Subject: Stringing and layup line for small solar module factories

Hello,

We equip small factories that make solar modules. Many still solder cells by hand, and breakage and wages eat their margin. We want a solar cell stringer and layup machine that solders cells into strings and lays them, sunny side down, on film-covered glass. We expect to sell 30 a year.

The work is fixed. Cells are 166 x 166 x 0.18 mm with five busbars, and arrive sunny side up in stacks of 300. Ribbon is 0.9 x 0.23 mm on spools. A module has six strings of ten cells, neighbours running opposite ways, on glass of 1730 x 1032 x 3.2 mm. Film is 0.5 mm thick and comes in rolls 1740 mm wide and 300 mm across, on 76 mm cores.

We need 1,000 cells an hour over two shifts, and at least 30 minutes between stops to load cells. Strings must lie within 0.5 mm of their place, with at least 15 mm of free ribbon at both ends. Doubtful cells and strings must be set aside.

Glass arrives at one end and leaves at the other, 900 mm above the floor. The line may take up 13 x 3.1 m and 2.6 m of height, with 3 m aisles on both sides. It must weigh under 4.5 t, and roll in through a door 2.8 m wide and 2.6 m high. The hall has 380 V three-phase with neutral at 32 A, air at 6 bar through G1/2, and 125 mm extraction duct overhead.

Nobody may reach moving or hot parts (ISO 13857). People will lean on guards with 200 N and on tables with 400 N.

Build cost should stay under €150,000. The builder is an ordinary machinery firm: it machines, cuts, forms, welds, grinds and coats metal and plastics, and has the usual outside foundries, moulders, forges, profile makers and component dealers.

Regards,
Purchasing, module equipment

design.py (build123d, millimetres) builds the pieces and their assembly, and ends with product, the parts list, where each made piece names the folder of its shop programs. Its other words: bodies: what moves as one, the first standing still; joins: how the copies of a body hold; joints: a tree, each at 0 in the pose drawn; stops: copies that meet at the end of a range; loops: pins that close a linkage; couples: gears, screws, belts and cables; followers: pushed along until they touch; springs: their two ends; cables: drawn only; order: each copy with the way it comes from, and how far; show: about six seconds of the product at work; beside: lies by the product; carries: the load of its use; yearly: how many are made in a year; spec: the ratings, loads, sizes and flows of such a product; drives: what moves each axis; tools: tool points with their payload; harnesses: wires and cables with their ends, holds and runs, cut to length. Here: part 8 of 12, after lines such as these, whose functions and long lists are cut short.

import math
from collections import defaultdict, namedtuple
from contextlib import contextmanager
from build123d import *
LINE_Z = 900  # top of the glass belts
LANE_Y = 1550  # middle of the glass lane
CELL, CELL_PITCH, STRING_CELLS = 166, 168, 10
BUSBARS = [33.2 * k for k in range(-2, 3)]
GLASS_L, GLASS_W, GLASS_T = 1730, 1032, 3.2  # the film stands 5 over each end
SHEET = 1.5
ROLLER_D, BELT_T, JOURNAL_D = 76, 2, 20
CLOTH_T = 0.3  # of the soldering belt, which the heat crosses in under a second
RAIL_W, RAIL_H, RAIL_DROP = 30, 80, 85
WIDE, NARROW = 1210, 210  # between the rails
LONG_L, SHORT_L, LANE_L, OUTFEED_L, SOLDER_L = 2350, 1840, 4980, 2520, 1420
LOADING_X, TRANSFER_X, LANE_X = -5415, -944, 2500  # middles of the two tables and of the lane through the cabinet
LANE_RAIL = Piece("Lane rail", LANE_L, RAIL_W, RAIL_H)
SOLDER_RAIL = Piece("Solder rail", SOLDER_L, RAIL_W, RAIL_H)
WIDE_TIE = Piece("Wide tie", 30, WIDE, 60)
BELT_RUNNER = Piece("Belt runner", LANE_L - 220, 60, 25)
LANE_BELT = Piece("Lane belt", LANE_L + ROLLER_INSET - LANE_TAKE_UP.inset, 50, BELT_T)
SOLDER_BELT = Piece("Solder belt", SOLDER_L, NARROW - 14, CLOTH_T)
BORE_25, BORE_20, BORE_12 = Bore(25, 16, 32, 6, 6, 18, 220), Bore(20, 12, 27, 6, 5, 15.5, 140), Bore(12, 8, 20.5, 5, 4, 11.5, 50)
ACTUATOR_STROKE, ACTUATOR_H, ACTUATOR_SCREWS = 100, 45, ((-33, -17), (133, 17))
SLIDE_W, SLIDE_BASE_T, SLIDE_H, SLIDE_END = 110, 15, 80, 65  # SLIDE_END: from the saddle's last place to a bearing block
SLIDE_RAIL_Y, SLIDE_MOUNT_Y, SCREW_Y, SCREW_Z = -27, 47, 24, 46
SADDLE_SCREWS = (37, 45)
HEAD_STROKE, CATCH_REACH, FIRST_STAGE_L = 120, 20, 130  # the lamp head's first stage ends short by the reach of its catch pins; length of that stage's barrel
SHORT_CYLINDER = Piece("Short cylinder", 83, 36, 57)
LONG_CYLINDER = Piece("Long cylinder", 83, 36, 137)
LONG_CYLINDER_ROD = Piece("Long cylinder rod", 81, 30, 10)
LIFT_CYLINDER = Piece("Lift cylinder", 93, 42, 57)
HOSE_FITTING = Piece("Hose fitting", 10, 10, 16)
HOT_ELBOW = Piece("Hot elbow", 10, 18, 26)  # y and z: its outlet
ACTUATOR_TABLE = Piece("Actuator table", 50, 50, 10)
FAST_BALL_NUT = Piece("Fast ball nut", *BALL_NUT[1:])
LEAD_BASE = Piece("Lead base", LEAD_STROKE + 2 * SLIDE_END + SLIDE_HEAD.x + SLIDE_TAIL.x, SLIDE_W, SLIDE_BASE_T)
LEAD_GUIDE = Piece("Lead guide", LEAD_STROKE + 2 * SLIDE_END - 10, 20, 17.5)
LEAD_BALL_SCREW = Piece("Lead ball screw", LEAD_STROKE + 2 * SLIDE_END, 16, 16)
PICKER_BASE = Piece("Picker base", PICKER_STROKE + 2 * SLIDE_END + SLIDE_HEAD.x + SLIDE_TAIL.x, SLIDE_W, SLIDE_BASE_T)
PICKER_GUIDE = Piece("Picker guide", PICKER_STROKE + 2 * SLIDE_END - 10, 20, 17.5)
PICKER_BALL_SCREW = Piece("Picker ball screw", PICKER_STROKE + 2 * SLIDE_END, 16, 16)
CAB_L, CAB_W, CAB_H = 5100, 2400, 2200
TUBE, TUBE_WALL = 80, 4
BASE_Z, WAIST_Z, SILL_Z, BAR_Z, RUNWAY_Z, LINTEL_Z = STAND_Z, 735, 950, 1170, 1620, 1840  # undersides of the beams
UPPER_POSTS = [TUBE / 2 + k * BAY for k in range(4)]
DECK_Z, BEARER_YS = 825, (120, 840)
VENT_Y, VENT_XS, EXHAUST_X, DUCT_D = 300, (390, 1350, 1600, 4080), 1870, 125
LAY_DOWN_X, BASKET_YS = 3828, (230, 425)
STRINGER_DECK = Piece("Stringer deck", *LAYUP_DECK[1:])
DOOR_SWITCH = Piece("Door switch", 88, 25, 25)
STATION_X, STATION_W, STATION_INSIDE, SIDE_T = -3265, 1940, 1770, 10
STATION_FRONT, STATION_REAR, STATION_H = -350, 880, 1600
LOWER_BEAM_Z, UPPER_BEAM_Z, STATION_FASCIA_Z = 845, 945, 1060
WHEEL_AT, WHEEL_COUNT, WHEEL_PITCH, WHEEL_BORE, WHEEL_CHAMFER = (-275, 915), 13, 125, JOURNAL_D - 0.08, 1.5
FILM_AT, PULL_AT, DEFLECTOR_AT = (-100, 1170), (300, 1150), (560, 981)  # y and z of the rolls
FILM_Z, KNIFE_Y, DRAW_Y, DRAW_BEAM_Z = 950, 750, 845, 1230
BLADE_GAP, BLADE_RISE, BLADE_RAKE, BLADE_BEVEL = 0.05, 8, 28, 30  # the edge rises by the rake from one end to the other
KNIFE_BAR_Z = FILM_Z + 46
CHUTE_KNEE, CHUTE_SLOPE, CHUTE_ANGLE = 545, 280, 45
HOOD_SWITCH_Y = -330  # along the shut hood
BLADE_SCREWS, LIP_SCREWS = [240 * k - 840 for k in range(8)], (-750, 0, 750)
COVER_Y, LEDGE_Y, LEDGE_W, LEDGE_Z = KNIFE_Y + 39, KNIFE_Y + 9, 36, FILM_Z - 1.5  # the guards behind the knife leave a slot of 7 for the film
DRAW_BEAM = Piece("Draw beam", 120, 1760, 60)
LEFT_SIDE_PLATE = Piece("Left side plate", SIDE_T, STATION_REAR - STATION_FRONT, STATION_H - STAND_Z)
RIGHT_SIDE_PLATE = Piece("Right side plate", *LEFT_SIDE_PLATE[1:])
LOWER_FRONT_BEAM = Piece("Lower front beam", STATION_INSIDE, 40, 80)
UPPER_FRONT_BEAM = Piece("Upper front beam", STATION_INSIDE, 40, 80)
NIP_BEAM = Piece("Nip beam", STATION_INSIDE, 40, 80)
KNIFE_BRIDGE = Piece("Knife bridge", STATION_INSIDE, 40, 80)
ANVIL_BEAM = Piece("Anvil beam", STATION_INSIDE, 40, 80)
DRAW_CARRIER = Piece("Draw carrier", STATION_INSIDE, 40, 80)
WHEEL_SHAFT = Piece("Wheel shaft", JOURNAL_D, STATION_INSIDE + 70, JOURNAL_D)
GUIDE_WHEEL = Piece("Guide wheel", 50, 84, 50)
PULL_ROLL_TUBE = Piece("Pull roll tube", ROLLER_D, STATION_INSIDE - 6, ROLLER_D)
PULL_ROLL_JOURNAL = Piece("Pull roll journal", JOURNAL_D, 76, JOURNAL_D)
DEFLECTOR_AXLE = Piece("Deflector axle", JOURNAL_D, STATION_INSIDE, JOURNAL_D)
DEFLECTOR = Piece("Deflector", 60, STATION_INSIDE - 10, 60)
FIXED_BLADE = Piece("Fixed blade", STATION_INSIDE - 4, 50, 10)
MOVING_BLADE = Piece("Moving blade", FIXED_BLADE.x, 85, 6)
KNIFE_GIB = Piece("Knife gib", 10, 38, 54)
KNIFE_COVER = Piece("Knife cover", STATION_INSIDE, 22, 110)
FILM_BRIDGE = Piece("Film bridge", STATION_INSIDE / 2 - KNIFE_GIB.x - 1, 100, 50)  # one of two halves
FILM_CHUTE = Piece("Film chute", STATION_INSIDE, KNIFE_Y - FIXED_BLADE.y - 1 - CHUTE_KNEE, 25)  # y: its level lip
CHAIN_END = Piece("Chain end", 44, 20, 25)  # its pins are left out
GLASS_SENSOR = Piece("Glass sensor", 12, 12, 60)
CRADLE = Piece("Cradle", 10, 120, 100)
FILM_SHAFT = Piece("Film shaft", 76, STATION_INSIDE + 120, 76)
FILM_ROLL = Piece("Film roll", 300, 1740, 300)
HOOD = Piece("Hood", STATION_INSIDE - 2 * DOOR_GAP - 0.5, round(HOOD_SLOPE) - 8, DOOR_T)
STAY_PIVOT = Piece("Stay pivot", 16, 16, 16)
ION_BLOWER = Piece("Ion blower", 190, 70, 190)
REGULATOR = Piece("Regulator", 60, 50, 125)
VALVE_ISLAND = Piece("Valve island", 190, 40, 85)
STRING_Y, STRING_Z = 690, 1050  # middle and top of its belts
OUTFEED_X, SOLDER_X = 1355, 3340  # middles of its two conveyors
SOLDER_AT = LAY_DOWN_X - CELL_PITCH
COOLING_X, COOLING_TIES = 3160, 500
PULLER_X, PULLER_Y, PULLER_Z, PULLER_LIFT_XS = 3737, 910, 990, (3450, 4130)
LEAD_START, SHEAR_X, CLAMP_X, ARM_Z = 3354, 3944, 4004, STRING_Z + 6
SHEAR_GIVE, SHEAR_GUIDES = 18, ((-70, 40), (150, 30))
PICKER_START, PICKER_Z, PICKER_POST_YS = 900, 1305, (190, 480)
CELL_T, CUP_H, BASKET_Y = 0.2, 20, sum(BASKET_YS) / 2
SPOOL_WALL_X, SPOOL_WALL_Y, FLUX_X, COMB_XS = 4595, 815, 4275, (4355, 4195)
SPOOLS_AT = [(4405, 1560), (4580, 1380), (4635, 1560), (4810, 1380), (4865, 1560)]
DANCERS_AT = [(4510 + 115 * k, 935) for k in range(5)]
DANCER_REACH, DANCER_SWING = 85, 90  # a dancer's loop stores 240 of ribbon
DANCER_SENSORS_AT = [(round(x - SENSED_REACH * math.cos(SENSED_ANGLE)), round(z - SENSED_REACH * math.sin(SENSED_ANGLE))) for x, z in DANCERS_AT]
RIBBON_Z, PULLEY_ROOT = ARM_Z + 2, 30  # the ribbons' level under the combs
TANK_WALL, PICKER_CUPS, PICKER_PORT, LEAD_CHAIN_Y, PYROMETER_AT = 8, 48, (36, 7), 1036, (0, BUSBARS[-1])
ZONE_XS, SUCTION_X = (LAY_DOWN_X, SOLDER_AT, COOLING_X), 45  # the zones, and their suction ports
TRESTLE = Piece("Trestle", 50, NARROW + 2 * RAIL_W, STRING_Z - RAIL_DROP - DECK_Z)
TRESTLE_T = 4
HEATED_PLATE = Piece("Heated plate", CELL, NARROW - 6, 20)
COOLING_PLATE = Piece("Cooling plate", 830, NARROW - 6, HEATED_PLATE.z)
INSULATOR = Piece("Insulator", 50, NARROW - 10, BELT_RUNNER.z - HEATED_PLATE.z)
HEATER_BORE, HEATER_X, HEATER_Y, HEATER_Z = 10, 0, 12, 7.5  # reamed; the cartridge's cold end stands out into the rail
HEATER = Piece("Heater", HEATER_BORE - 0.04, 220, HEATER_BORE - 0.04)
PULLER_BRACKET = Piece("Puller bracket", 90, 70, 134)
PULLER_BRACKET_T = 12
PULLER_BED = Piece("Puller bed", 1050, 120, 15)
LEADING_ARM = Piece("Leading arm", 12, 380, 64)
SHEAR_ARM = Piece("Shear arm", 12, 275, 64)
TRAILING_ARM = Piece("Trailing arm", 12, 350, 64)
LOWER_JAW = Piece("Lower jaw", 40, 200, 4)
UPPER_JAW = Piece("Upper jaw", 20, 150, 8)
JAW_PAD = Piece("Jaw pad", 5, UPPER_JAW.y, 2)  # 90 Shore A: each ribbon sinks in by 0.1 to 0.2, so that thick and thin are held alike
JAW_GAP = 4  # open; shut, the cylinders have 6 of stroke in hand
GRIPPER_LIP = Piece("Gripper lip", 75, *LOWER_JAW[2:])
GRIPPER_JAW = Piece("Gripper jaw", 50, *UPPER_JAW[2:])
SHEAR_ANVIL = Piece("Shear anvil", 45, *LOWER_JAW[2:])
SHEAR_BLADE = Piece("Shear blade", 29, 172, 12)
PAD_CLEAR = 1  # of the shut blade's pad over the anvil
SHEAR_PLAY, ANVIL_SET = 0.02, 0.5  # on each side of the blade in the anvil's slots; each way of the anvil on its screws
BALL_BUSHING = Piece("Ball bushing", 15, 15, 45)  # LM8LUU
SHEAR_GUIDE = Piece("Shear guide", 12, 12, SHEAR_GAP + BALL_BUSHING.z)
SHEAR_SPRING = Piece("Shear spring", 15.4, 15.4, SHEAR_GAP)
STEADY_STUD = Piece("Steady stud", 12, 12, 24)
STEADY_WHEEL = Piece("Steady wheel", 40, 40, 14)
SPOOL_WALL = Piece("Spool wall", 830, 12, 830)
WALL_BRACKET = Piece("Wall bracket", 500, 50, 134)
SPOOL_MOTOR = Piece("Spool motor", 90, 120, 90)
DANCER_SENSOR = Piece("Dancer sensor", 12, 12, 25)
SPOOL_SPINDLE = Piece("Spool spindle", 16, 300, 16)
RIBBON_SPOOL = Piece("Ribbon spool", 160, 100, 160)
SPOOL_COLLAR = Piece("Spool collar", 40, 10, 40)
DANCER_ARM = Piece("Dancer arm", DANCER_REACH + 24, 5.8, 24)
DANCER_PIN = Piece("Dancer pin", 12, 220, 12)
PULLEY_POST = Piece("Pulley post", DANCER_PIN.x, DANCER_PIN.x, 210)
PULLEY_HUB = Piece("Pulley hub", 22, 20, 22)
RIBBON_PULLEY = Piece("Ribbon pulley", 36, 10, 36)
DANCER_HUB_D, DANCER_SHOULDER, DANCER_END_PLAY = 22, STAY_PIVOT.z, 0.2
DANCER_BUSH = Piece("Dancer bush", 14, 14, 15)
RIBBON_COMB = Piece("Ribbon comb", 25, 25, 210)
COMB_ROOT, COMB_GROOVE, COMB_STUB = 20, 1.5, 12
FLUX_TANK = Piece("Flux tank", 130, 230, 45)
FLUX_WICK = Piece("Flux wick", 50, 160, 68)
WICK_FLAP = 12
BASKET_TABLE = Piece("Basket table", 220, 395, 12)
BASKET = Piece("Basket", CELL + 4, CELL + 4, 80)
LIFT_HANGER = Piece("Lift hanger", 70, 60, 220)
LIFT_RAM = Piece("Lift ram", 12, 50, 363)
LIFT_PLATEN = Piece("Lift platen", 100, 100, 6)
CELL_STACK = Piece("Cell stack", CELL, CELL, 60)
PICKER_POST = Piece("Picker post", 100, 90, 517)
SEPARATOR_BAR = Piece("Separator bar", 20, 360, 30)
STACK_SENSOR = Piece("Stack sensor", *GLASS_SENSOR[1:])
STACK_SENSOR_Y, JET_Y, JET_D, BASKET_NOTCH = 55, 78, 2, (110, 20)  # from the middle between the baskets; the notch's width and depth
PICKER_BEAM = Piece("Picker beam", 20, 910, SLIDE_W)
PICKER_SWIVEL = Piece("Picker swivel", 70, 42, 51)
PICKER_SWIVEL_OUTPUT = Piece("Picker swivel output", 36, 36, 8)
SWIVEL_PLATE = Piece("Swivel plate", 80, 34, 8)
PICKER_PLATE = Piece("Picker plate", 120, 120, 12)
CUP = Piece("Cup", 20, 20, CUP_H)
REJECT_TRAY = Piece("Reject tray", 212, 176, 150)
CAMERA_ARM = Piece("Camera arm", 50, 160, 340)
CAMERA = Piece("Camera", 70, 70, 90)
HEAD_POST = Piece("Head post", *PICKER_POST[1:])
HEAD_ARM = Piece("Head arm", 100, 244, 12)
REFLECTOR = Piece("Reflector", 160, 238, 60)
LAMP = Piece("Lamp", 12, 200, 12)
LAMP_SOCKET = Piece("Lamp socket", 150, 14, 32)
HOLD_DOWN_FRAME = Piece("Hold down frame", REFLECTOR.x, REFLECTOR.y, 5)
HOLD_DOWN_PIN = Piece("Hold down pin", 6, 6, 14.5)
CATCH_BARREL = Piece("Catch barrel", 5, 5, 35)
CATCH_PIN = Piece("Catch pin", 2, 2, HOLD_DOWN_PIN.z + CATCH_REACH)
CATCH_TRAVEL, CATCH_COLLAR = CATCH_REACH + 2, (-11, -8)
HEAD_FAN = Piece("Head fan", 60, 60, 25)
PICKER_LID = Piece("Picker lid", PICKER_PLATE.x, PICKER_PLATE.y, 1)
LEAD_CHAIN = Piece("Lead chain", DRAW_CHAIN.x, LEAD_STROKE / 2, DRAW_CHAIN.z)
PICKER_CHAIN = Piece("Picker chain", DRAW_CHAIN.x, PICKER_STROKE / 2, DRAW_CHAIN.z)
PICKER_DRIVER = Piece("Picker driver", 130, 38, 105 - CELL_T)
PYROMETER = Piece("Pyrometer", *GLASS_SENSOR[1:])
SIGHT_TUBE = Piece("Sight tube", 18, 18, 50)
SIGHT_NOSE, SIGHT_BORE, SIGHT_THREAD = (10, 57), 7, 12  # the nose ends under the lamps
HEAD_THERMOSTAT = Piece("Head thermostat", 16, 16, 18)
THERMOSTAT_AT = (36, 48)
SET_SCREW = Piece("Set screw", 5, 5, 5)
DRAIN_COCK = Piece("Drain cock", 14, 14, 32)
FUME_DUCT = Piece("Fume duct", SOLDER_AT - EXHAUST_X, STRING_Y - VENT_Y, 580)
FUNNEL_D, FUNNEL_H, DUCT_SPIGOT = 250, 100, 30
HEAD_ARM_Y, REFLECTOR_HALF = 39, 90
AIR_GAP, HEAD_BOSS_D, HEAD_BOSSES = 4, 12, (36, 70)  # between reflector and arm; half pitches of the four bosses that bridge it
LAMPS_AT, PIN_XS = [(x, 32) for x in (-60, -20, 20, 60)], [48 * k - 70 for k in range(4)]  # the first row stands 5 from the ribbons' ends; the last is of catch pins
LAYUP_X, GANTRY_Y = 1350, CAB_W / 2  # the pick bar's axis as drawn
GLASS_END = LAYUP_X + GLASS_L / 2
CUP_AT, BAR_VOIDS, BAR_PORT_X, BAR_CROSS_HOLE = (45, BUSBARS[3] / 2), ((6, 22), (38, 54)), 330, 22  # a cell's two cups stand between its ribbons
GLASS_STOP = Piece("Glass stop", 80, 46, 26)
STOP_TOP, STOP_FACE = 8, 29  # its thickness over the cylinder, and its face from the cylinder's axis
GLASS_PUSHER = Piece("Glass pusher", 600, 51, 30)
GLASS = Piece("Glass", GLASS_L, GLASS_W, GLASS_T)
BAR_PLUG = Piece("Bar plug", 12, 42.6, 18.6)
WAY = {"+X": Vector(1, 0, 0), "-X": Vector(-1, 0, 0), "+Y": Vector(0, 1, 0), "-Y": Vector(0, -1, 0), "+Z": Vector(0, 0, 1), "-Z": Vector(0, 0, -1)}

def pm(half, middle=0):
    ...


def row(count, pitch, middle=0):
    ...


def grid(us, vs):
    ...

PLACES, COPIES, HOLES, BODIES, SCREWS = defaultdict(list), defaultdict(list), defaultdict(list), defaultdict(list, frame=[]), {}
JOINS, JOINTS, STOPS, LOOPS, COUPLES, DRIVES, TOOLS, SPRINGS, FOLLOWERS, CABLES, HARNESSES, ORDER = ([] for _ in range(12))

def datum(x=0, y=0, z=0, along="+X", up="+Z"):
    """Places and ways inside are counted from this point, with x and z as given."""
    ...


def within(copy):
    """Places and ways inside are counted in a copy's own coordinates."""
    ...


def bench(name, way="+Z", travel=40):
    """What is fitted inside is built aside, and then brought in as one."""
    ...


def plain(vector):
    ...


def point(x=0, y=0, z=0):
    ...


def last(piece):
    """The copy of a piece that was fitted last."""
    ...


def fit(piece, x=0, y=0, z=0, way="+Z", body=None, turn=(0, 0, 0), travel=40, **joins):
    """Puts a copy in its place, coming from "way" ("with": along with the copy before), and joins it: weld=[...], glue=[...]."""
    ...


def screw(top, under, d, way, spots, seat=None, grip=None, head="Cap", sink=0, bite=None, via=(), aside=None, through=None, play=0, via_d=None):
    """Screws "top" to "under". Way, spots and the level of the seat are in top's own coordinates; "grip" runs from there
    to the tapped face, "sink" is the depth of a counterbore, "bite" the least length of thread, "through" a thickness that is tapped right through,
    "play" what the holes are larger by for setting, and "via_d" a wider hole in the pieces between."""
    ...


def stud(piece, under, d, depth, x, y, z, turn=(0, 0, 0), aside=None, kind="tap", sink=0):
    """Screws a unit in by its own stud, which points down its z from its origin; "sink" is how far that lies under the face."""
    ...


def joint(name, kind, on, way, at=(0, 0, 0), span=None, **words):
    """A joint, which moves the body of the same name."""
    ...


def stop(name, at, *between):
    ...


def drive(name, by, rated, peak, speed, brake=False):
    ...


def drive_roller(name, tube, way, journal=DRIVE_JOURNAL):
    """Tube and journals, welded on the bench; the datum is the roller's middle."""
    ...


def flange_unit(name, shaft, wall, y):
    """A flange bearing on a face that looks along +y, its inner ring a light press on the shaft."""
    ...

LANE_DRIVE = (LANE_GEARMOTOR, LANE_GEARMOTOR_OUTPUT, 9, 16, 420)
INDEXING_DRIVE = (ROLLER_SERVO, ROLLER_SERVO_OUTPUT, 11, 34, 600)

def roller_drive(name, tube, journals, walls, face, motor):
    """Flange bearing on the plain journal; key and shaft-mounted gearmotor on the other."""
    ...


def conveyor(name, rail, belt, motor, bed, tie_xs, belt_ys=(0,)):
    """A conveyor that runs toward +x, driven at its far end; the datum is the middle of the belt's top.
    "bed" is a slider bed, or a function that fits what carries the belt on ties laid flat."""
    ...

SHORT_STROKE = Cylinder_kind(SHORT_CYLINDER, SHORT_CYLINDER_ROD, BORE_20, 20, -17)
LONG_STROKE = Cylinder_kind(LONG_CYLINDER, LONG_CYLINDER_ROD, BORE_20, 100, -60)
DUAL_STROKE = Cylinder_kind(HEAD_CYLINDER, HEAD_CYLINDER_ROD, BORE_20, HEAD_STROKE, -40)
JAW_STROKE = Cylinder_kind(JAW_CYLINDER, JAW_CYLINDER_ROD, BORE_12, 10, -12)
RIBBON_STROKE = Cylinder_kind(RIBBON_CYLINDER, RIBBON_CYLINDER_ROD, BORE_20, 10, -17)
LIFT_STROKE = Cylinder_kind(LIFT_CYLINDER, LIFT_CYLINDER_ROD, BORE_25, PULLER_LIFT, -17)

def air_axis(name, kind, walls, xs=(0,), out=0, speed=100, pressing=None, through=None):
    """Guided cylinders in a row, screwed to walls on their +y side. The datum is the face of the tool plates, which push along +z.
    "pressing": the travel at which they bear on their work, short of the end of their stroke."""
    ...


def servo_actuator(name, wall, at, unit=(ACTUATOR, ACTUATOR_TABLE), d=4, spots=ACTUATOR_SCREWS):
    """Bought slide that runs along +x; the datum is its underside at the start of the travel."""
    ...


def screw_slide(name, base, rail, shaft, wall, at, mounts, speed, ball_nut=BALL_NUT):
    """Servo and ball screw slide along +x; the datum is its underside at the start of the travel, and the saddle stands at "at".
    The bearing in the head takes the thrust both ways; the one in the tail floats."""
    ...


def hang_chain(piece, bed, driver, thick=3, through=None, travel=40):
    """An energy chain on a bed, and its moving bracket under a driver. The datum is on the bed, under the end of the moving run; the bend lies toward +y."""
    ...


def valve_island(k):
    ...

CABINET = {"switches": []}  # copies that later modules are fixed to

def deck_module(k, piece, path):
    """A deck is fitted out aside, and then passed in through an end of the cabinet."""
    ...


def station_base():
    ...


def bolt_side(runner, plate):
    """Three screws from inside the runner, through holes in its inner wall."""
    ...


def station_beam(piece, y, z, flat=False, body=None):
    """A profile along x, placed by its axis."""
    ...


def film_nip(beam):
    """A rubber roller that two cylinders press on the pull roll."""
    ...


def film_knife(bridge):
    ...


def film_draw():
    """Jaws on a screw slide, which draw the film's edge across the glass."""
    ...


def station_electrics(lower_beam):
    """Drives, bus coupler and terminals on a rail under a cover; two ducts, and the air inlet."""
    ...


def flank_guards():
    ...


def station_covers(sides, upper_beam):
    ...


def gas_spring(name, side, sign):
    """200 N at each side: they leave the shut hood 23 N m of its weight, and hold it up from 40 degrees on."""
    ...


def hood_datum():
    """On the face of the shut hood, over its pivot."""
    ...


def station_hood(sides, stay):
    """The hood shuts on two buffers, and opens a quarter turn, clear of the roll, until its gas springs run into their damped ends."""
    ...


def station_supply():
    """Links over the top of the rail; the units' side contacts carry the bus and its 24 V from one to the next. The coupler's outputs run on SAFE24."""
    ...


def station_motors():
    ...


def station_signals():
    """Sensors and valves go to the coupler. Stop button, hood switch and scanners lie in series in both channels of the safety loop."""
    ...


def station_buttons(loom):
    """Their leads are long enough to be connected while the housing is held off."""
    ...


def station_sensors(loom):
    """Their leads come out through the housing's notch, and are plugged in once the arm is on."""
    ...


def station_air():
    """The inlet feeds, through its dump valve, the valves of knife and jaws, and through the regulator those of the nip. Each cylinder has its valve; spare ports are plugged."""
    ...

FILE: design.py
def film_station():
    half, ways = STATION_INSIDE / 2, ("+X", "-X")
    with datum(STATION_X), bench("film station"):
        runners, cap = station_base()
        left = fit(LEFT_SIDE_PLATE, -half - SIDE_T / 2, way="-X", travel=20)
        bolt_side(runners[0], left)
        axes = [(LOWER_FRONT_BEAM, STATION_FRONT + 45, LOWER_BEAM_Z + 20, True), (UPPER_FRONT_BEAM, STATION_FRONT + 25, UPPER_BEAM_Z + 40, False),
                (NIP_BEAM, PULL_AT[0] + 38, 1349, False), (KNIFE_BRIDGE, KNIFE_Y + BLADE_GAP - 17, KNIFE_BAR_Z + 93, False),
                (ANVIL_BEAM, KNIFE_Y - 42, FILM_Z - FIXED_BLADE.z - 20, True), (DRAW_CARRIER, 610, DRAW_BEAM_Z + DRAW_BEAM.z + 20, True)]
        with bench("station electrics", "+X"):
            lower = station_beam(*axes[0])
            station_electrics(lower)
        upper = station_beam(*axes[1])
        with bench("nip unit", "+X"):
            nip_beam = station_beam(*axes[2])
            nip_roller = film_nip(nip_beam)
        with bench("knife unit", "+X"):
            bridge = station_beam(*axes[3])
            film_knife(bridge)
        with bench("anvil", "+X"):
            anvil = station_beam(*axes[4])
            screw(fit(FIXED_BLADE, 0, KNIFE_Y - FIXED_BLADE.y / 2, FILM_Z - FIXED_BLADE.z), anvil, 5, "-Z", grid(BLADE_SCREWS, -15), sink=5.5)  # set to the moving blade in the play of its holes
            for x in pm(FILM_BRIDGE.x / 2):
                trough = fit(FILM_BRIDGE, x, LEDGE_Y + LEDGE_W - FILM_BRIDGE.y / 2, LEDGE_Z - FILM_BRIDGE.z, "-Z", travel=60)
                screw(trough, anvil, 5, "+Z", grid(pm(300), -30), grip=SHEET, head="Button")
        cover = fit(KNIFE_COVER, 0, COVER_Y, LEDGE_Z + 7, "+Y")
        carrier = station_beam(*axes[5])
        beams = lower, upper, nip_beam, bridge, anvil, carrier
        with datum(0, *WHEEL_AT, "-Y"), bench("guide wheels", "+Y"):
            shaft = fit(WHEEL_SHAFT, body="guide wheels")
            for y in row(WHEEL_COUNT, WHEEL_PITCH):
                fit(GUIDE_WHEEL, 0, y, 0, "+Y", "guide wheels", travel=WHEEL_SHAFT.y / 2 - y + 50, press=[shaft])
            joint("guide wheels", "hinge", "frame", "+Y")
        chute = fit(FILM_CHUTE, 0, CHUTE_KNEE, FILM_Z, "+X", turn=(-CHUTE_ANGLE, 0, 0), travel=2000)
        with datum(0, *PULL_AT, "-Y"):
            journals = drive_roller("film feed", PULL_ROLL_TUBE, "+Y", PULL_ROLL_JOURNAL)
        with datum(0, *DEFLECTOR_AT, "-Y"):
            axle = fit(DEFLECTOR_AXLE, way="+Y")
            fit(DEFLECTOR, way="with", body="deflector")
            joint("deflector", "hinge", "frame", "+Y")
        with bench("draw unit", [(0, 40, 0), (200, 0, 0), (0, 300, 0), (0, 0, 900)]):
            draw_beam = film_draw()
        sides = left, fit(RIGHT_SIDE_PLATE, half + SIDE_T / 2, way="+X", travel=80)
        bolt_side(runners[1], sides[1])
        for side, way, along, sign in zip(sides, ways, ("+Y", "-Y"), (-1, 1)):
            for beam, (_, y, z, _) in zip(beams, axes):
                d, ys = {anvil: (10, pm(25, y)), bridge: (8, pm(10, y))}.get(beam, (10, y))
                screw(side, beam, d, way, grid(ys, z), bite=20)
            gib_y, gib_z = KNIFE_Y + 2 * BLADE_GAP + MOVING_BLADE.z + KNIFE_GIB.y / 2, FILM_Z + 4 - KNIFE_GIB.z
            gib = fit(KNIFE_GIB, sign * (half - KNIFE_GIB.x / 2), gib_y, gib_z, [(0, 0, -400), (-100 * sign, 0, 0), (0, 300, 0)])
            screw(side, gib, 6, way, grid(gib_y, pm(17, gib_z + KNIFE_GIB.z / 2)), through=KNIFE_GIB.x)
            screw(cover, side, 5, ways[sign < 0], grid(13, (45, 95)), sign * (half - SHEET), SHEET, "Button", aside=[(0, 25, 0), (0, 0, 20), (0, 300, 0)], through=SIDE_T)
            screw(side, axle, 8, way, [DEFLECTOR_AT])
            screw(chute, side, 5, ways[sign < 0], grid((-60, 60 - CHUTE_SLOPE), -15), sign * (half - SHEET), SHEET, "Button", aside=(0, -400, -60))
            with datum(0, *WHEEL_AT, along):
                flange_unit("guide wheels", shaft, side, half + SIDE_T)
        with datum(0, *PULL_AT, "-Y"):
            roller_drive("film feed", PULL_ROLL_TUBE, journals, sides, half + SIDE_T, INDEXING_DRIVE)
        COUPLES.append({"follows": "nip roller", "drive": "film feed", "between": [nip_roller, BODIES["film feed"][0]], "friction": True})
        stop("nip", 0, nip_roller, BODIES["film feed"][0])
        screw(carrier, draw_beam, 8, "-Y", grid(pm(40), DRAW_CARRIER.z / 2), head="Hex", bite=8)
        screw(cap, draw_beam, 8, "+Z", grid(pm(45), 0), bite=8)
        beam_y, beam_z = axes[2][1:3]
        screw(fit(ION_BLOWER, -630, beam_y - NIP_BEAM.y / 2, beam_z + 65, "-Y"), nip_beam, 5, "+Y", grid(pm(22), -65), -20, 20)
        for unit, x, foot, turn in ((REGULATOR, -370, 5, 0), (VALVE_ISLAND, -30, 20, 180), (VALVE_ISLAND, 350, 20, 0)):
            screw(fit(unit, x, beam_y, beam_z + NIP_BEAM.z / 2, turn=(0, 0, turn)), nip_beam, 4, "-Z", grid(pm(unit.x / 2 - 6), 0), foot, foot)
        with hood_datum():
            switch = fit(DOOR_SWITCH, half - DOOR_SWITCH.z, HOOD_SWITCH_Y, -HOOD.z - DOOR_SWITCH.y / 2 - 2, "-X", turn=(0, 90, 90))
            screw(switch, sides[1], 4, "+Z", grid(pm(35), 0), bite=5, through=SIDE_T)
            stays = [gas_spring(f"{name} hood stay", side, sign) for name, side, sign in zip(("left", "right"), sides, (-1, 1))]
        station_supply()
        station_motors()
        signals = station_signals()
        station_air()
        station_covers(sides, upper)
        station_buttons(signals)
        station_sensors(signals)
        flank_guards()
        for side, way, sign in zip(sides, ways, (-1, 1)):
            cradle = fit(CRADLE, sign * (half - CRADLE.x / 2), FILM_AT[0], FILM_AT[1] - CRADLE.z / 2, way, turn=(0, 0, 180 * (sign > 0)))
            screw(cradle, side, 6, "-X", grid(pm(40), 25), head="Flat")
        with datum(0, *FILM_AT, "-Y"), bench("film roll", travel=450):
            shaft = fit(FILM_SHAFT, body="film roll")
            fit(FILM_ROLL, way="+Y", body="film roll", travel=FILM_SHAFT.y)
            joint("film roll", "hinge", "frame", "+Y", lifts_off=True)
        with hood_datum():
            station_hood(sides, stays[0])


def trestle_at(x, y):
    return fit(TRESTLE, x, y, DECK_Z, weld=[CABINET["deck"]])


def on_trestle(stand, *loads, bite=8, aside=None):
    for y, load in zip(pm((NARROW + RAIL_W) / 2), loads * 2):
        screw(stand, load, 6, "+Z", [(8, y)], TRESTLE.z - TRESTLE_T, TRESTLE_T, bite=bite, aside=aside)


def on_deck(piece, x, y, turn, thick=15, aside=None):
    """An angle bracket screwed down on the stringer's deck."""
    bracket = fit(piece, x, y, DECK_Z, turn=(0, 0, turn))
    screw(bracket, CABINET["deck"], 8, "-Z", grid(pm(piece.x / 2 - 18), -10), thick, thick, bite=8, aside=aside)
    return bracket


def heating_zones(ties):
    """Preheating, soldering and cooling plates, each on insulators over the ties."""
    z = -CLOTH_T - BELT_RUNNER.z
    for piece, x, offsets, under in ((HEATED_PLATE, LAY_DOWN_X, [0], ties), (HEATED_PLATE, SOLDER_AT, [0], ties[1:]), (COOLING_PLATE, COOLING_X, pm(COOLING_TIES / 2), ties[2:])):
        x = SOLDER_X - x
        spacers = [fit(INSULATOR, x + offset, 0, z) for offset in offsets]
        plate = fit(piece, x, 0, z + INSULATOR.z)
        stud(HOT_ELBOW, plate, 5, 6, x - SUCTION_X, 0, z + INSULATOR.z, (0, 180, 0))
        fit(HEATER, x + HEATER_X, HEATER_Y, z + INSULATOR.z + HEATER_Z, "-Y", travel=HEATER.y + HEATER_Y)
        stud(SET_SCREW, plate, 5, piece.z - HEATER_Z, x + HEATER_X, 70, -CLOTH_T, sink=piece.z - HEATER_Z - HEATER_BORE / 2 - SET_SCREW.z - 1)
        for offset, spacer, tie in zip(offsets, spacers, under):
            screw(plate, tie, 5, "-Z", [(offset - 12, -88), (offset + 12, 88)], grip=BELT_RUNNER.z, sink=6, bite=6, via=[spacer])


def string_conveyor(name, x, rail, belt, bed, ties):
    stands = [trestle_at(u, STRING_Y) for u in pm(rail.x / 2 - (262 if rail is SOLDER_RAIL else 300), x)]
    with datum(x, STRING_Y, STRING_Z, "-X"), bench(name + " conveyor"):
        rails = conveyor(name, rail, belt, INDEXING_DRIVE, bed, ties)[::-1]
    for stand in stands:
        on_trestle(stand, *rails)
    return rails


def ribbon_jaws(name, arm, kind, upper, lower):
    """Lip, cylinder and moving jaw on the +x face of an arm; the datum is the middle of the arm's feet.
    The shear's anvil finds its place on the blade's ends before its screws are tightened."""
    cuts, reach, offset = upper is SHEAR_BLADE, (arm.piece.x + kind.case.y) / 2, (lower.x - arm.piece.x) / 2
    level = kind.stroke + PAD_CLEAR if cuts else JAW_GAP + JAW_PAD.z
    with datum(reach, 0, level + UPPER_JAW.z, "-Y", "-Z"):
        plate, = air_axis(name, kind, [arm], speed=200, pressing=None if cuts else JAW_GAP, through=arm.piece.x)
    jaw = fit(upper, reach, 0, level, "-Z", name)
    screw(jaw, plate, kind.bore.screw, "+Z", grid(0, pm(kind.bore.screw_x)), grip=UPPER_JAW.z, head="Flat")
    pads = [] if cuts else [fit(JAW_PAD, reach + upper.x - 10 - JAW_PAD.x / 2, 0, JAW_GAP, "-Z", name, glue=[jaw])]
    lip = fit(lower, offset, 0, -lower.z, "-Z", arm.body)
    screw(lip, arm, 4, "+Z", grid(-offset, pm(92)), **({"head": "Button", "sink": 2, "play": ANVIL_SET} if cuts else {"head": "Flat"}))
    for strip in pads:
        stop(name, JAW_GAP, strip, lip)
    return lip


def ribbon_puller():
    """The leading arm pushes the shear arm back, grips the stubs that this bares, and draws them to the far edge of the cell under the lamps.
    The catch pins come down on them; the clamp shuts, the shear cuts, the gripper lets go and leaves, and the trailing arm backs off for the next cell.
    A string's first ribbons are drawn only 180, and stay in the clamp until the catch pins hold them; its last are cut at 178 and then carried to their place.
    So it has a lead of 20 at each end."""
    wall_y, bed_z = PULLER_Y - SLIDE_W / 2, PULLER_Z - PULLER_BED.z
    brackets = [on_deck(PULLER_BRACKET, x, wall_y - PULLER_BRACKET.y / 2, 0, PULLER_BRACKET_T, aside=(-180, -60, 35)) for x in PULLER_LIFT_XS]
    lift_y = wall_y + LIFT_CYLINDER.y / 2
    with datum(0, lift_y, bed_z, "-X"):
        plates = air_axis("puller lift", LIFT_STROKE, brackets, [-x for x in PULLER_LIFT_XS])
    bed = fit(PULLER_BED, PULLER_X, PULLER_Y, bed_z, body="puller lift")
    for x, plate in zip(PULLER_LIFT_XS, plates):
        screw(bed, plate, 6, "-Z", grid(pm(BORE_25.screw_x, x - PULLER_X), lift_y - PULLER_Y), sink=7, bite=8)
    with datum(LEAD_START, PULLER_Y, PULLER_Z):
        saddle = screw_slide("leading arm", LEAD_BASE, LEAD_GUIDE, LEAD_BALL_SCREW, bed, 0, [(100, SLIDE_MOUNT_Y), (440, -SLIDE_MOUNT_Y)], 1000)
    with datum(LEAD_START + SADDLE_SCREWS[0], STRING_Y, ARM_Z), bench("leading arm unit"):
        arm = fit(LEADING_ARM, body="leading arm")
        pusher = ribbon_jaws("ribbon gripper", arm, RIBBON_STROKE, GRIPPER_JAW, GRIPPER_LIP)
        wheel_at = (0, -NARROW / 2, STRING_Z - RAIL_DROP + RAIL_H + STEADY_WHEEL.x / 2 - ARM_Z)
        stud(STEADY_STUD, arm, 6, 10, *wheel_at, (90, 0, 0))
        fit(STEADY_WHEEL, *wheel_at, "with", "steady wheel", (90, 0, 0))
        joint("steady wheel", "hinge", "leading arm", "+Y", wheel_at)
    screw(arm, saddle, 6, "-Z", grid(0, pm(SADDLE_SCREWS[1], PULLER_Y - STRING_Y)), 44, 30)
    with datum(LEAD_START + SADDLE_SCREWS[0] + CHAIN_END.y / 2, LEAD_CHAIN_Y, PULLER_Z, "+Y"):
        hang_chain(LEAD_CHAIN, bed, arm, 12)
    with datum(CLAMP_X + ACTUATOR_STROKE, PULLER_Y, PULLER_Z, "-X"):
        table = servo_actuator("trailing arm", bed, ACTUATOR_STROKE)
    with datum(SHEAR_X, STRING_Y, ARM_Z), bench("trailing arms"):
        shear, face, gap = fit(SHEAR_ARM, body="shear arm"), SHEAR_ARM.x / 2, CLAMP_X - SHEAR_X
        with datum(along="-X"):
            anvil = ribbon_jaws("ribbon shear", shear, RIBBON_STROKE, SHEAR_BLADE, SHEAR_ANVIL)
        pins = [stud(SHEAR_GUIDE, shear, 6, SHEAR_ARM.x, face, *at, (0, 90, 0)) for at in SHEAR_GUIDES]
        for at in SHEAR_GUIDES:
            spring = fit(SHEAR_SPRING, face, *at, "+X", "shear arm", (0, 90, 0), 70)
            SPRINGS.append({"copy": spring, "from": ["shear arm", point(face, *at)], "to": ["trailing arm", point(gap - face, *at)]})
        with datum(gap), bench("ribbon clamp unit", "+X", 60):
            arm = fit(TRAILING_ARM, body="trailing arm")
            bushings = [fit(BALL_BUSHING, -face, *at, "+X", arm.body, (0, 90, 0), press=[arm]) for at in SHEAR_GUIDES]
            ribbon_jaws("ribbon clamp", arm, JAW_STROKE, UPPER_JAW, LOWER_JAW)
        heads = [screw(bushing, pin, 5, "-Z", [(0, 0)], grip=0, head="Button")[0] for pin, bushing in zip(pins, bushings)]
        joint("shear arm", "slide", "trailing arm", "+X", (gap, *SHEAR_GUIDES[0]), (0, SHEAR_GIVE))
    stop("shear arm", 0, heads[0], bushings[0])
    stop("shear arm", SHEAR_GIVE, pins[0], bushings[0])
    FOLLOWERS.append({"joint": "shear arm", "between": [anvil, pusher], "toward": -1})
    screw(arm, table, 4, "-Z", grid(0, pm(15, PULLER_Y - STRING_Y)), 44, ARM_Z + 44 - PULLER_Z - ACTUATOR_H, sink=41)


def ribbon_pulley(name, shaft, x, y, z):
    hub = fit(PULLEY_HUB, x, y, z, "-Y", shaft.body, travel=PULLEY_POST.z, clamp=[shaft])
    fit(RIBBON_PULLEY, x, y, z, "with", name)
    joint(name, "hinge", shaft.body, "+Y", (x, y, z))
    return hub.place.position


def ribbon_lane(k, wall, spool_at, dancer_at, y):
    """Spool, dancer and pulley, all in the plane of their busbar. The ribbon falls from the spool, loops under the dancer and turns over the pulley.
    The motor starts with each draw and gives half of it meanwhile; the dancer lends the rest, and the motor runs on until the dancer is back at its sensor."""
    name, dancer, back, radius = f"spool {k}", f"dancer {k}", SPOOL_WALL_Y + SPOOL_WALL.y, PULLEY_ROOT / 2 + 0.25
    (x, z), (u, w), half = spool_at, dancer_at, (RIBBON_SPOOL.y + SPOOL_COLLAR.y) / 2
    with datum(x, back, z):
        case, spindle = fit(SPOOL_MOTOR, way="+Y", travel=SPOOL_SPINDLE.y), fit(SPOOL_SPINDLE, way="with", body=name)
        screw(case, wall, 5, "-Y", grid(0, pm(37)), 6, 6, through=SPOOL_WALL.y)
        if k < len(BUSBARS):
            fit(SPOOL_COLLAR, 0, y - back + half, 0, "-Y", name, travel=SPOOL_SPINDLE.y, clamp=[spindle])
        fit(RIBBON_SPOOL, 0, y - back, 0, "-Y", name, travel=SPOOL_SPINDLE.y)
        fit(SPOOL_COLLAR, 0, y - back - half, 0, "-Y", name, travel=SPOOL_SPINDLE.y, clamp=[spindle])
        joint(name, "hinge", "frame", "+Y")
        drive(name, (case, spindle), 0.6, 1.2, 1500)
    with datum(u, SPOOL_WALL_Y, w):
        with bench(dancer, "-Y", SPOOL_SPINDLE.y):
            arm = fit(DANCER_ARM, 0, -DANCER_END_PLAY / 2, body=dancer, turn=(0, -DANCER_SWING / 2, 0))
            with within(arm):
                fit(DANCER_BUSH, 0, DANCER_END_PLAY - DANCER_SHOULDER, 0, "-Y", dancer, (-90, 0, 0), press=[arm])
                pin = fit(DANCER_PIN, -DANCER_REACH, 0, 0, "-Y", dancer, press=[arm])
                loop = ribbon_pulley(dancer + " pulley", pin, -DANCER_REACH, y - arm.place.position.Y, 0)
        stud(STAY_PIVOT, wall, 8, SPOOL_WALL.y, 0, 0, 0, (90, 0, 0), (0, -DANCER_SHOULDER, 0))
        joint(dancer, "hinge", "frame", "+Y", span=(0, DANCER_SWING), holds_by="load")
    for end in (0, DANCER_SWING):
        stop(dancer, end, pin, wall)
    post_x, post_z, level = u - DANCER_REACH - PULLEY_ROOT, RIBBON_Z + 2 - PULLEY_ROOT / 2, RIBBON_Z - 0.25
    bend = ribbon_pulley(f"ribbon pulley {k}", stud(PULLEY_POST, wall, 8, SPOOL_WALL.y, post_x, SPOOL_WALL_Y, post_z, (90, 0, 0)), post_x, y, post_z)
    wraps = [(body, centre + WAY[side] * radius, way) for body, centre, side, way in
             ((dancer, loop, "+X", "-Z"), (dancer, loop, "-Z", "-X"), (dancer, loop, "-X", "+Z"), ("frame", bend, "+X", "+Z"), ("frame", bend, "+Z", "-X"))]
    path = [("frame", (x + 60.25, y, z), "-Z"), *wraps, *(("frame", (comb, y, level), "-X") for comb in COMB_XS),
            ("trailing arm", (CLAMP_X + LOWER_JAW.x, y, ARM_Z + 0.25), "-X"), ("shear arm", (SHEAR_X + SHEAR_ARM.x / 2 - SHEAR_ANVIL.x, y, ARM_Z + 0.25), "-X")]
    CABLES.append({"d": 0.5, "finish": "tin", "through": [[body, plain(at), plain(WAY[way])] for body, at, way in path]})


def ribbon_supply():
    """Five lanes; then the flux wick, between two combs that keep the ribbons in its slit when the puller lifts."""
    back = SPOOL_WALL_Y + SPOOL_WALL.y
    bracket = on_deck(WALL_BRACKET, SPOOL_WALL_X, back + WALL_BRACKET.y / 2, 180, 12)
    with bench("ribbon supply", travel=400):
        wall = fit(SPOOL_WALL, SPOOL_WALL_X, back - SPOOL_WALL.y / 2, DECK_Z)
        for k, (spool_at, dancer_at, busbar) in enumerate(zip(SPOOLS_AT, DANCERS_AT, BUSBARS), 1):
            ribbon_lane(k, wall, spool_at, dancer_at, STRING_Y + busbar)
        tank_z = RIBBON_Z + WICK_FLAP - FLUX_WICK.z - TANK_WALL
        tank = fit(FLUX_TANK, FLUX_X, SPOOL_WALL_Y - FLUX_TANK.y / 2, tank_z, "-Y")
        screw(tank, wall, 5, "+Y", grid(pm(38), FLUX_TANK.z - 8), FLUX_TANK.y / 2 - TANK_WALL, TANK_WALL, "Button", through=SPOOL_WALL.y)
        stud(DRAIN_COCK, tank, 8, TANK_WALL, FLUX_X - 30, SPOOL_WALL_Y - FLUX_TANK.y + 17, tank_z, (180, 0, 0))
        fit(FLUX_WICK, FLUX_X, STRING_Y, tank_z + TANK_WALL, travel=60, rests=[tank])
        for x in COMB_XS:
            stud(RIBBON_COMB, wall, 8, SPOOL_WALL.y, x, SPOOL_WALL_Y, RIBBON_Z + COMB_ROOT / 2, (90, 0, 0))
    screw(bracket, wall, 8, "+Y", grid(pm(230), 50), WALL_BRACKET.y / 2 - 12, 12, bite=8, through=SPOOL_WALL.y)
    for x, z in DANCER_SENSORS_AT:
        stud(DANCER_SENSOR, wall, DANCER_SENSOR.x, SPOOL_WALL.y, x, back, z, (-90, 0, 0), (0, 20, 0), kind="fine tap")


def cell_baskets(table):
    """Two baskets, each over a lift that keeps its top cell at the picker's level."""
    deck, table_z = CABINET["deck"], DECK_Z + TRESTLE.z
    floor, face = table_z + BASKET_TABLE.z - 3, LAY_DOWN_X + LIFT_RAM.x / 2 + ACTUATOR_H
    start, rams = floor + SHEET - LIFT_RAM.z + ACTUATOR_TABLE.x / 2, []
    for k, y in enumerate(BASKET_YS[::-1], 1):
        with bench(f"cell lift {k} unit", [(0, 0, -250), (0, -700, 0)]):
            hanger = fit(LIFT_HANGER, face + LIFT_HANGER.y / 2, y, WAIST_Z + TUBE, turn=(180, 0, 90))
            with datum(face, y, start, "+Z", "-X"):
                slide = servo_actuator(f"cell lift {k}", hanger, 0)
            rams.append(fit(LIFT_RAM, LAY_DOWN_X, y, floor + SHEET - LIFT_RAM.z, "-X", slide.body))
            screw(rams[-1], slide, 4, "+X", grid(pm(15), ACTUATOR_TABLE.x / 2))
        screw(hanger, deck, 6, "-Z", grid(pm(22), -10), 12, 12, bite=8, aside=(0, 0, -60))
    for y, ram in zip(BASKET_YS[::-1], rams):
        platen = fit(LIFT_PLATEN, LAY_DOWN_X, y, floor + SHEET, body=ram.body, travel=100)
        screw(platen, ram, 5, "-Z", [(0, 0)], head="Flat", aside=(0, 0, 70))
        fit(BASKET, LAY_DOWN_X, y, floor, travel=100, rests=[table])
        if ram is rams[0]:  # the other basket waits to be refilled
            fit(CELL_STACK, LAY_DOWN_X, y, floor + SHEET + LIFT_PLATEN.z, body=ram.body, travel=90, rests=[platen])


def cell_separator(posts, face):
    bar = fit(SEPARATOR_BAR, face - SEPARATOR_BAR.x / 2, BASKET_Y, STRING_Z - SEPARATOR_BAR.z / 2, "-X")
    for post, y in zip(posts, PICKER_POST_YS):
        screw(bar, post, 6, "+X", [(y - BASKET_Y, SEPARATOR_BAR.z / 2)])
    for y in pm(JET_Y, BASKET_Y):
        stud(HOSE_FITTING, bar, 5, 6, face, y, STRING_Z, (0, 90, 0))
    for y in pm(STACK_SENSOR_Y, BASKET_Y):
        stud(STACK_SENSOR, bar, 12, SEPARATOR_BAR.x, face, y, STRING_Z, (0, 90, 0), (20, 0, 0), kind="fine tap")


def cell_picker():
    """Slide across the belt, lift, swivel and four cups; drawn over the lay-down place, raised."""
    face = LAY_DOWN_X + LONG_CYLINDER.y / 2 + SLIDE_H
    back, beam_y = face + PICKER_BEAM.x, PICKER_START + 140 - PICKER_BEAM.y / 2
    posts = [on_deck(PICKER_POST, back + PICKER_POST.y / 2, y, 90) for y in PICKER_POST_YS]
    cell_separator(posts, back)
    with bench("picker unit"):
        beam = fit(PICKER_BEAM, face + PICKER_BEAM.x / 2, beam_y, PICKER_Z - SLIDE_W / 2)
        with datum(face, PICKER_START, PICKER_Z, "-Y", "-X"):
            saddle = screw_slide("picker", PICKER_BASE, PICKER_GUIDE, PICKER_BALL_SCREW, beam, PICKER_START - STRING_Y, [(40, SLIDE_MOUNT_Y), (630, -SLIDE_MOUNT_Y)], 1000, FAST_BALL_NUT)
        plate_z = STRING_Z + CELL_T + LONG_STROKE.stroke + CUP_H
        lid_top = plate_z + PICKER_PLATE.z + PICKER_LID.z
        flange_z = lid_top + PICKER_SWIVEL_OUTPUT.z + PICKER_SWIVEL.z
        with datum(LAY_DOWN_X, STRING_Y, 0, "+Y"):
            with datum(z=flange_z + SWIVEL_PLATE.z, up="-Z"):
                ram, = air_axis("picker lift", LONG_STROKE, [saddle], speed=400)
            adapter = fit(SWIVEL_PLATE, 0, 0, flange_z, "-Z", "picker lift")
            screw(adapter, ram, 5, "+Z", grid(pm(BORE_20.screw_x), 0), head="Flat")
            swivel = fit(PICKER_SWIVEL, 0, 0, flange_z, "-Z", "picker lift"), fit(PICKER_SWIVEL_OUTPUT, 0, 0, lid_top, "with", "picker swivel")
            screw(swivel[0], adapter, 4, "+Z", grid(pm(28), 0), -6, 6)
            with bench("picker plate", "-Z"):
                plate = fit(PICKER_PLATE, 0, 0, plate_z, body="picker swivel")
                lid = fit(PICKER_LID, 0, 0, lid_top - PICKER_LID.z, body="picker swivel", glue=[plate])
                stud(HOSE_FITTING, plate, 5, 6, -PICKER_PLATE.x / 2, PICKER_PORT[0], plate_z + PICKER_PORT[1], (0, -90, 0))
            screw(plate, swivel[1], 4, "+Z", grid(pm(14), 0), grip=PICKER_PLATE.z + PICKER_LID.z, via=[lid])
            for at in grid(pm(PICKER_CUPS), pm(PICKER_CUPS)):
                stud(CUP, plate, 5, PICKER_PLATE.z / 2, *at, plate_z, (180, 0, 0))
            joint("picker swivel", "hinge", "picker lift", "+Z", (0, 0, flange_z), (-5, 5))
            TOOLS.append({"on": plate, "at": point(z=plate_z - CUP_H), "payload_kg": 0.02})
        drive("picker swivel", swivel, 0.4, 0.5, 180)
        case_top = flange_z + SWIVEL_PLATE.z + LONG_CYLINDER_ROD.z + BORE_20.gap + LONG_CYLINDER.z
        driver = fit(PICKER_DRIVER, LAY_DOWN_X, STRING_Y, case_top, body="picker")
        screw(driver, last(LONG_CYLINDER), 5, "-Z", grid(0, pm(9)), 3, 3)
        with datum(face - 7, STRING_Y - CHAIN_END.y / 2, PICKER_Z + SLIDE_W / 2):
            hang_chain(PICKER_CHAIN, beam, driver)
        tray = fit(REJECT_TRAY, back + 2 - REJECT_TRAY.x / 2, PICKER_START, plate_z - CUP_H - 22, "-Z")
        screw(tray, beam, 5, "-X", grid(pm(60), REJECT_TRAY.z - 15), grip=2, head="Button")
        top = PICKER_Z - 30 + CAMERA_ARM.z
        arm = fit(CAMERA_ARM, back + 12 - CAMERA_ARM.y / 2, BASKET_Y, top, turn=(180, 0, -90))
        screw(arm, beam, 6, "-Y", grid(0, pm(20, CAMERA_ARM.z - 40)), grip=12)
        screw(arm, fit(CAMERA, LAY_DOWN_X, BASKET_Y, top - 12, "-X"), 4, "+Z", grid(pm(12), LAY_DOWN_X - back - 12 + CAMERA_ARM.y / 2), grip=12)
    for post in posts:
        screw(post, beam, 8, "+Y", grid(pm(30), PICKER_Z - DECK_Z), PICKER_POST.y / 2 - 15, 15, bite=10)

def lamp_station():
    """Reflector, four lamps and the pins on one lift of two stages; drawn raised. After the first only the catch pins bear on the ribbons,
    139 from the gripper, so that these bend within their spring; the second presses them flat from end to end once the gripper has left."""
    ram_y = STRING_Y - 145
    post = on_deck(HEAD_POST, SOLDER_AT, ram_y - (LONG_CYLINDER.y + HEAD_POST.y) / 2, 0)
    frame_z = STRING_Z + HEAD_STROKE + HOLD_DOWN_PIN.z  # the tips reach the belt, so that a cell and its ribbons press them in by 0.65
    arm_z = frame_z + HOLD_DOWN_FRAME.z + REFLECTOR.z
    with datum(SOLDER_AT, ram_y, arm_z + HEAD_ARM.z, up="-Z"):
        ram, = air_axis("lamp head", DUAL_STROKE, [post], speed=300)
    with datum(SOLDER_AT, STRING_Y), bench("lamp head unit", "+Y"):
        arm = fit(HEAD_ARM, 0, -HEAD_ARM_Y, arm_z, body="lamp head")
        hood = fit(REFLECTOR, 0, 0, arm_z - REFLECTOR.z, "-Z", "lamp head")
        screw(hood, arm, 5, "+Z", grid(*map(pm, HEAD_BOSSES)), REFLECTOR.z - 1, 1, "Button", through=HEAD_ARM.z)
        screw(fit(HEAD_FAN, 0, 0, arm_z + HEAD_ARM.z, body="lamp head"), arm, 4, "-Z", [(-25, -25), (25, 25)], bite=5, through=HEAD_ARM.z - AIR_GAP)
        tube = stud(SIGHT_TUBE, arm, SIGHT_THREAD, HEAD_ARM.z - AIR_GAP, *PYROMETER_AT, arm_z + HEAD_ARM.z, aside=(0, 0, SIGHT_NOSE[1]), kind="fine tap")
        stud(PYROMETER, tube, SIGHT_THREAD, PYROMETER.z / 2 + 2, *PYROMETER_AT, arm_z + HEAD_ARM.z + SIGHT_TUBE.z, kind="fine tap")
        stud(HEAD_THERMOSTAT, arm, 4, HEAD_ARM.z - AIR_GAP, *THERMOSTAT_AT, arm_z + HEAD_ARM.z)
        for x, z in LAMPS_AT:
            fit(LAMP, x, 0, arm_z - REFLECTOR.z + z, "+Y", "lamp head", travel=LAMP.y)
        for along in ("+X", "-X"):
            with datum(z=arm_z - REFLECTOR.z, along=along):
                socket = fit(LAMP_SOCKET, 0, REFLECTOR_HALF, 0, "+Y", "lamp head")
                screw(hood, socket, 4, "+Y" if along == "+X" else "-Y", [(0, 42)], (REFLECTOR_HALF - 1) * WAY[along].X, 1, "Button")
        grille = fit(HOLD_DOWN_FRAME, 0, 0, frame_z, "-Z", "lamp head")
        screw(hood, grille, 4, "-Z", grid(0, pm(REFLECTOR.y / 2 - 9)), 1, 1, "Button", bite=5)
        for at in grid(PIN_XS[:-1], BUSBARS):
            stud(HOLD_DOWN_PIN, grille, 4, HOLD_DOWN_FRAME.z, *at, frame_z, (180, 0, 0))
        for k, y in enumerate(BUSBARS, 1):
            name, at = f"catch pin {k}", (PIN_XS[-1], y, frame_z)
            barrel = stud(CATCH_BARREL, grille, CATCH_BARREL.x, HOLD_DOWN_FRAME.z, *at, (180, 0, 0), (0, 0, -CATCH_BARREL.z))
            pin = fit(CATCH_PIN, *at, "with", name, (180, 0, 0))
            joint(name, "slide", "lamp head", "+Z", at, (0, CATCH_TRAVEL))
            for end in (0, CATCH_TRAVEL):
                stop(name, end, pin, barrel)
            FOLLOWERS.append({"joint": name, "between": [pin, last(SOLDER_BELT)], "toward": -1})
    screw(arm, ram, 5, "+Z", grid(pm(BORE_20.screw_x), ram_y - STRING_Y + HEAD_ARM_Y))


def stringer():
    with deck_module(1, STRINGER_DECK, [(0, 0, 10), (0, 80, 0), (0, 0, 220), (2700, 0, 0)]):
        stands = [trestle_at(x, BASKET_Y) for x in pm(85, LAY_DOWN_X)]
        ties = [SOLDER_X - LAY_DOWN_X, SOLDER_X - SOLDER_AT, *pm(COOLING_TIES / 2, SOLDER_X - COOLING_X)]
        string_conveyor("solder belt", SOLDER_X, SOLDER_RAIL, SOLDER_BELT, heating_zones, ties)
        valve_island(0)
        suction_hoses()
        ribbon_puller()
        puller_air()
        ribbon_supply()
        spool_wiring()
        lamp_station()
        lamp_air()
        table = fit(BASKET_TABLE, LAY_DOWN_X, BASKET_Y, DECK_Z + TRESTLE.z)
        for stand in stands:
            on_trestle(stand, table, bite=6)
        cell_picker()
    cell_baskets(table)
    duct = fit(FUME_DUCT, EXHAUST_X, VENT_Y, CAB_H, [(0, 0, -90 - DUCT_SPIGOT), (0, 700, 0), (CAB_L, 0, 0)])
    screw(duct, CABINET["ties"]["head"][2], 4, "+Z", grid(UPPER_POSTS[2] - EXHAUST_X, pm(78)), -TUBE - 4, 4, bite=5)
    screw(duct, CABINET["ties"]["head"][1], 4, "+Z", grid(pm(20, UPPER_POSTS[1] - EXHAUST_X), 0), -TUBE - 4, 4, bite=5)


def lane_runners(ties):
    for y in pm(350):
        runner = fit(BELT_RUNNER, (LANE_L - LANE_BELT.x) / 2, y, -BELT_T - BELT_RUNNER.z)
        for tie in ties:
            screw(tie, runner, 5, "-X", [(y, WIDE_TIE.z / 2)], bite=5)
    CABINET["stop tie"], CABINET["sensor tie"] = ties[1:]


def glass_lane():
    """Two belts through the whole cabinet, a stop between them and a pusher on each rail."""
    stop_x, side = GLASS_END + STOP_FACE, (WIDE + RAIL_W) / 2
    tie_x = stop_x + (SHORT_CYLINDER.y + WIDE_TIE.z) / 2
    with bench("glass lane", "-X", CAB_L + 100):
        with datum(LANE_X, LANE_Y, LINE_Z, "-X"):
            rails = conveyor("glass belt", LANE_RAIL, LANE_BELT, LANE_DRIVE, lane_runners, (-1850, LANE_X - tie_x, 1750), pm(350))[::-1]
        with datum(stop_x, LANE_Y, LINE_Z - 1 - STOP_TOP, "-Y"):
            plate, = air_axis("glass stop", SHORT_STROKE, [CABINET["stop tie"]])
            screw(fit(GLASS_STOP, body="glass stop"), plate, 5, "-Z", grid(pm(BORE_20.screw_x), 0), STOP_TOP, STOP_TOP, "Flat")
        reach, height = GLASS_W / 2 + SHORT_STROKE.stroke + GLASS_PUSHER.y, LINE_Z - RAIL_DROP + RAIL_H + SHORT_CYLINDER.y / 2
        for name, rail, along in zip(("front pusher", "rear pusher"), rails, ("+X", "-X")):
            with datum(LAYUP_X, LANE_Y, height, along):
                with datum(0, -reach, 0, "+X", "+Y"):
                    plate, = air_axis(name, SHORT_STROKE, [rail])
                shoe = fit(GLASS_PUSHER, 0, GLASS_PUSHER.y / 2 - reach, -GLASS_PUSHER.z / 2, body=name)
                screw(shoe, plate, 5, "-Y", grid(pm(BORE_20.screw_x), GLASS_PUSHER.z / 2), sink=39)
    for rail, y in zip(rails, pm(side, LANE_Y - CAB_W / 2)):
        for beam in CABINET["ties"]["waist"][1:3]:
            screw(beam, rail, 8, "+Z", [(0, y)], sink=TUBE - TUBE_WALL, bite=12)
    with within(CABINET["sensor tie"]):
        stud(GLASS_SENSOR, CABINET["sensor tie"], 12, WIDE_TIE.x, WIDE_TIE.x / 2, 200, WIDE_TIE.z / 2, (0, 90, 0), (200, 0, 0), kind="fine tap")
    fit(GLASS, LAYUP_X, LANE_Y, LINE_Z, "-X", travel=GLASS_END + 100, rests=[copy for copy in BODIES["frame"] if copy.piece is LANE_BELT])


def cups_under(bar, z):
    """Two cups for each cell, and a plug in each end; the datum is on the bar's middle and z is its underside."""
    for x, way in zip(pm((bar.piece.x - BAR_PLUG.x) / 2), ("-X", "+X")):
        fit(BAR_PLUG, x, 0, z + sum(BAR_VOIDS[0]) / 2, way, bar.body, press=[bar])
    for x, side in grid(row(STRING_CELLS, CELL_PITCH), (-1, 1)):
        stud(CUP, bar, 5, BAR_VOIDS[0][0], x + side * CUP_AT[0], side * CUP_AT[1], z, (180, 0, 0))
    TOOLS.append({"on": bar, "at": point(z=z - CUP_H), "payload_kg": 0.2})
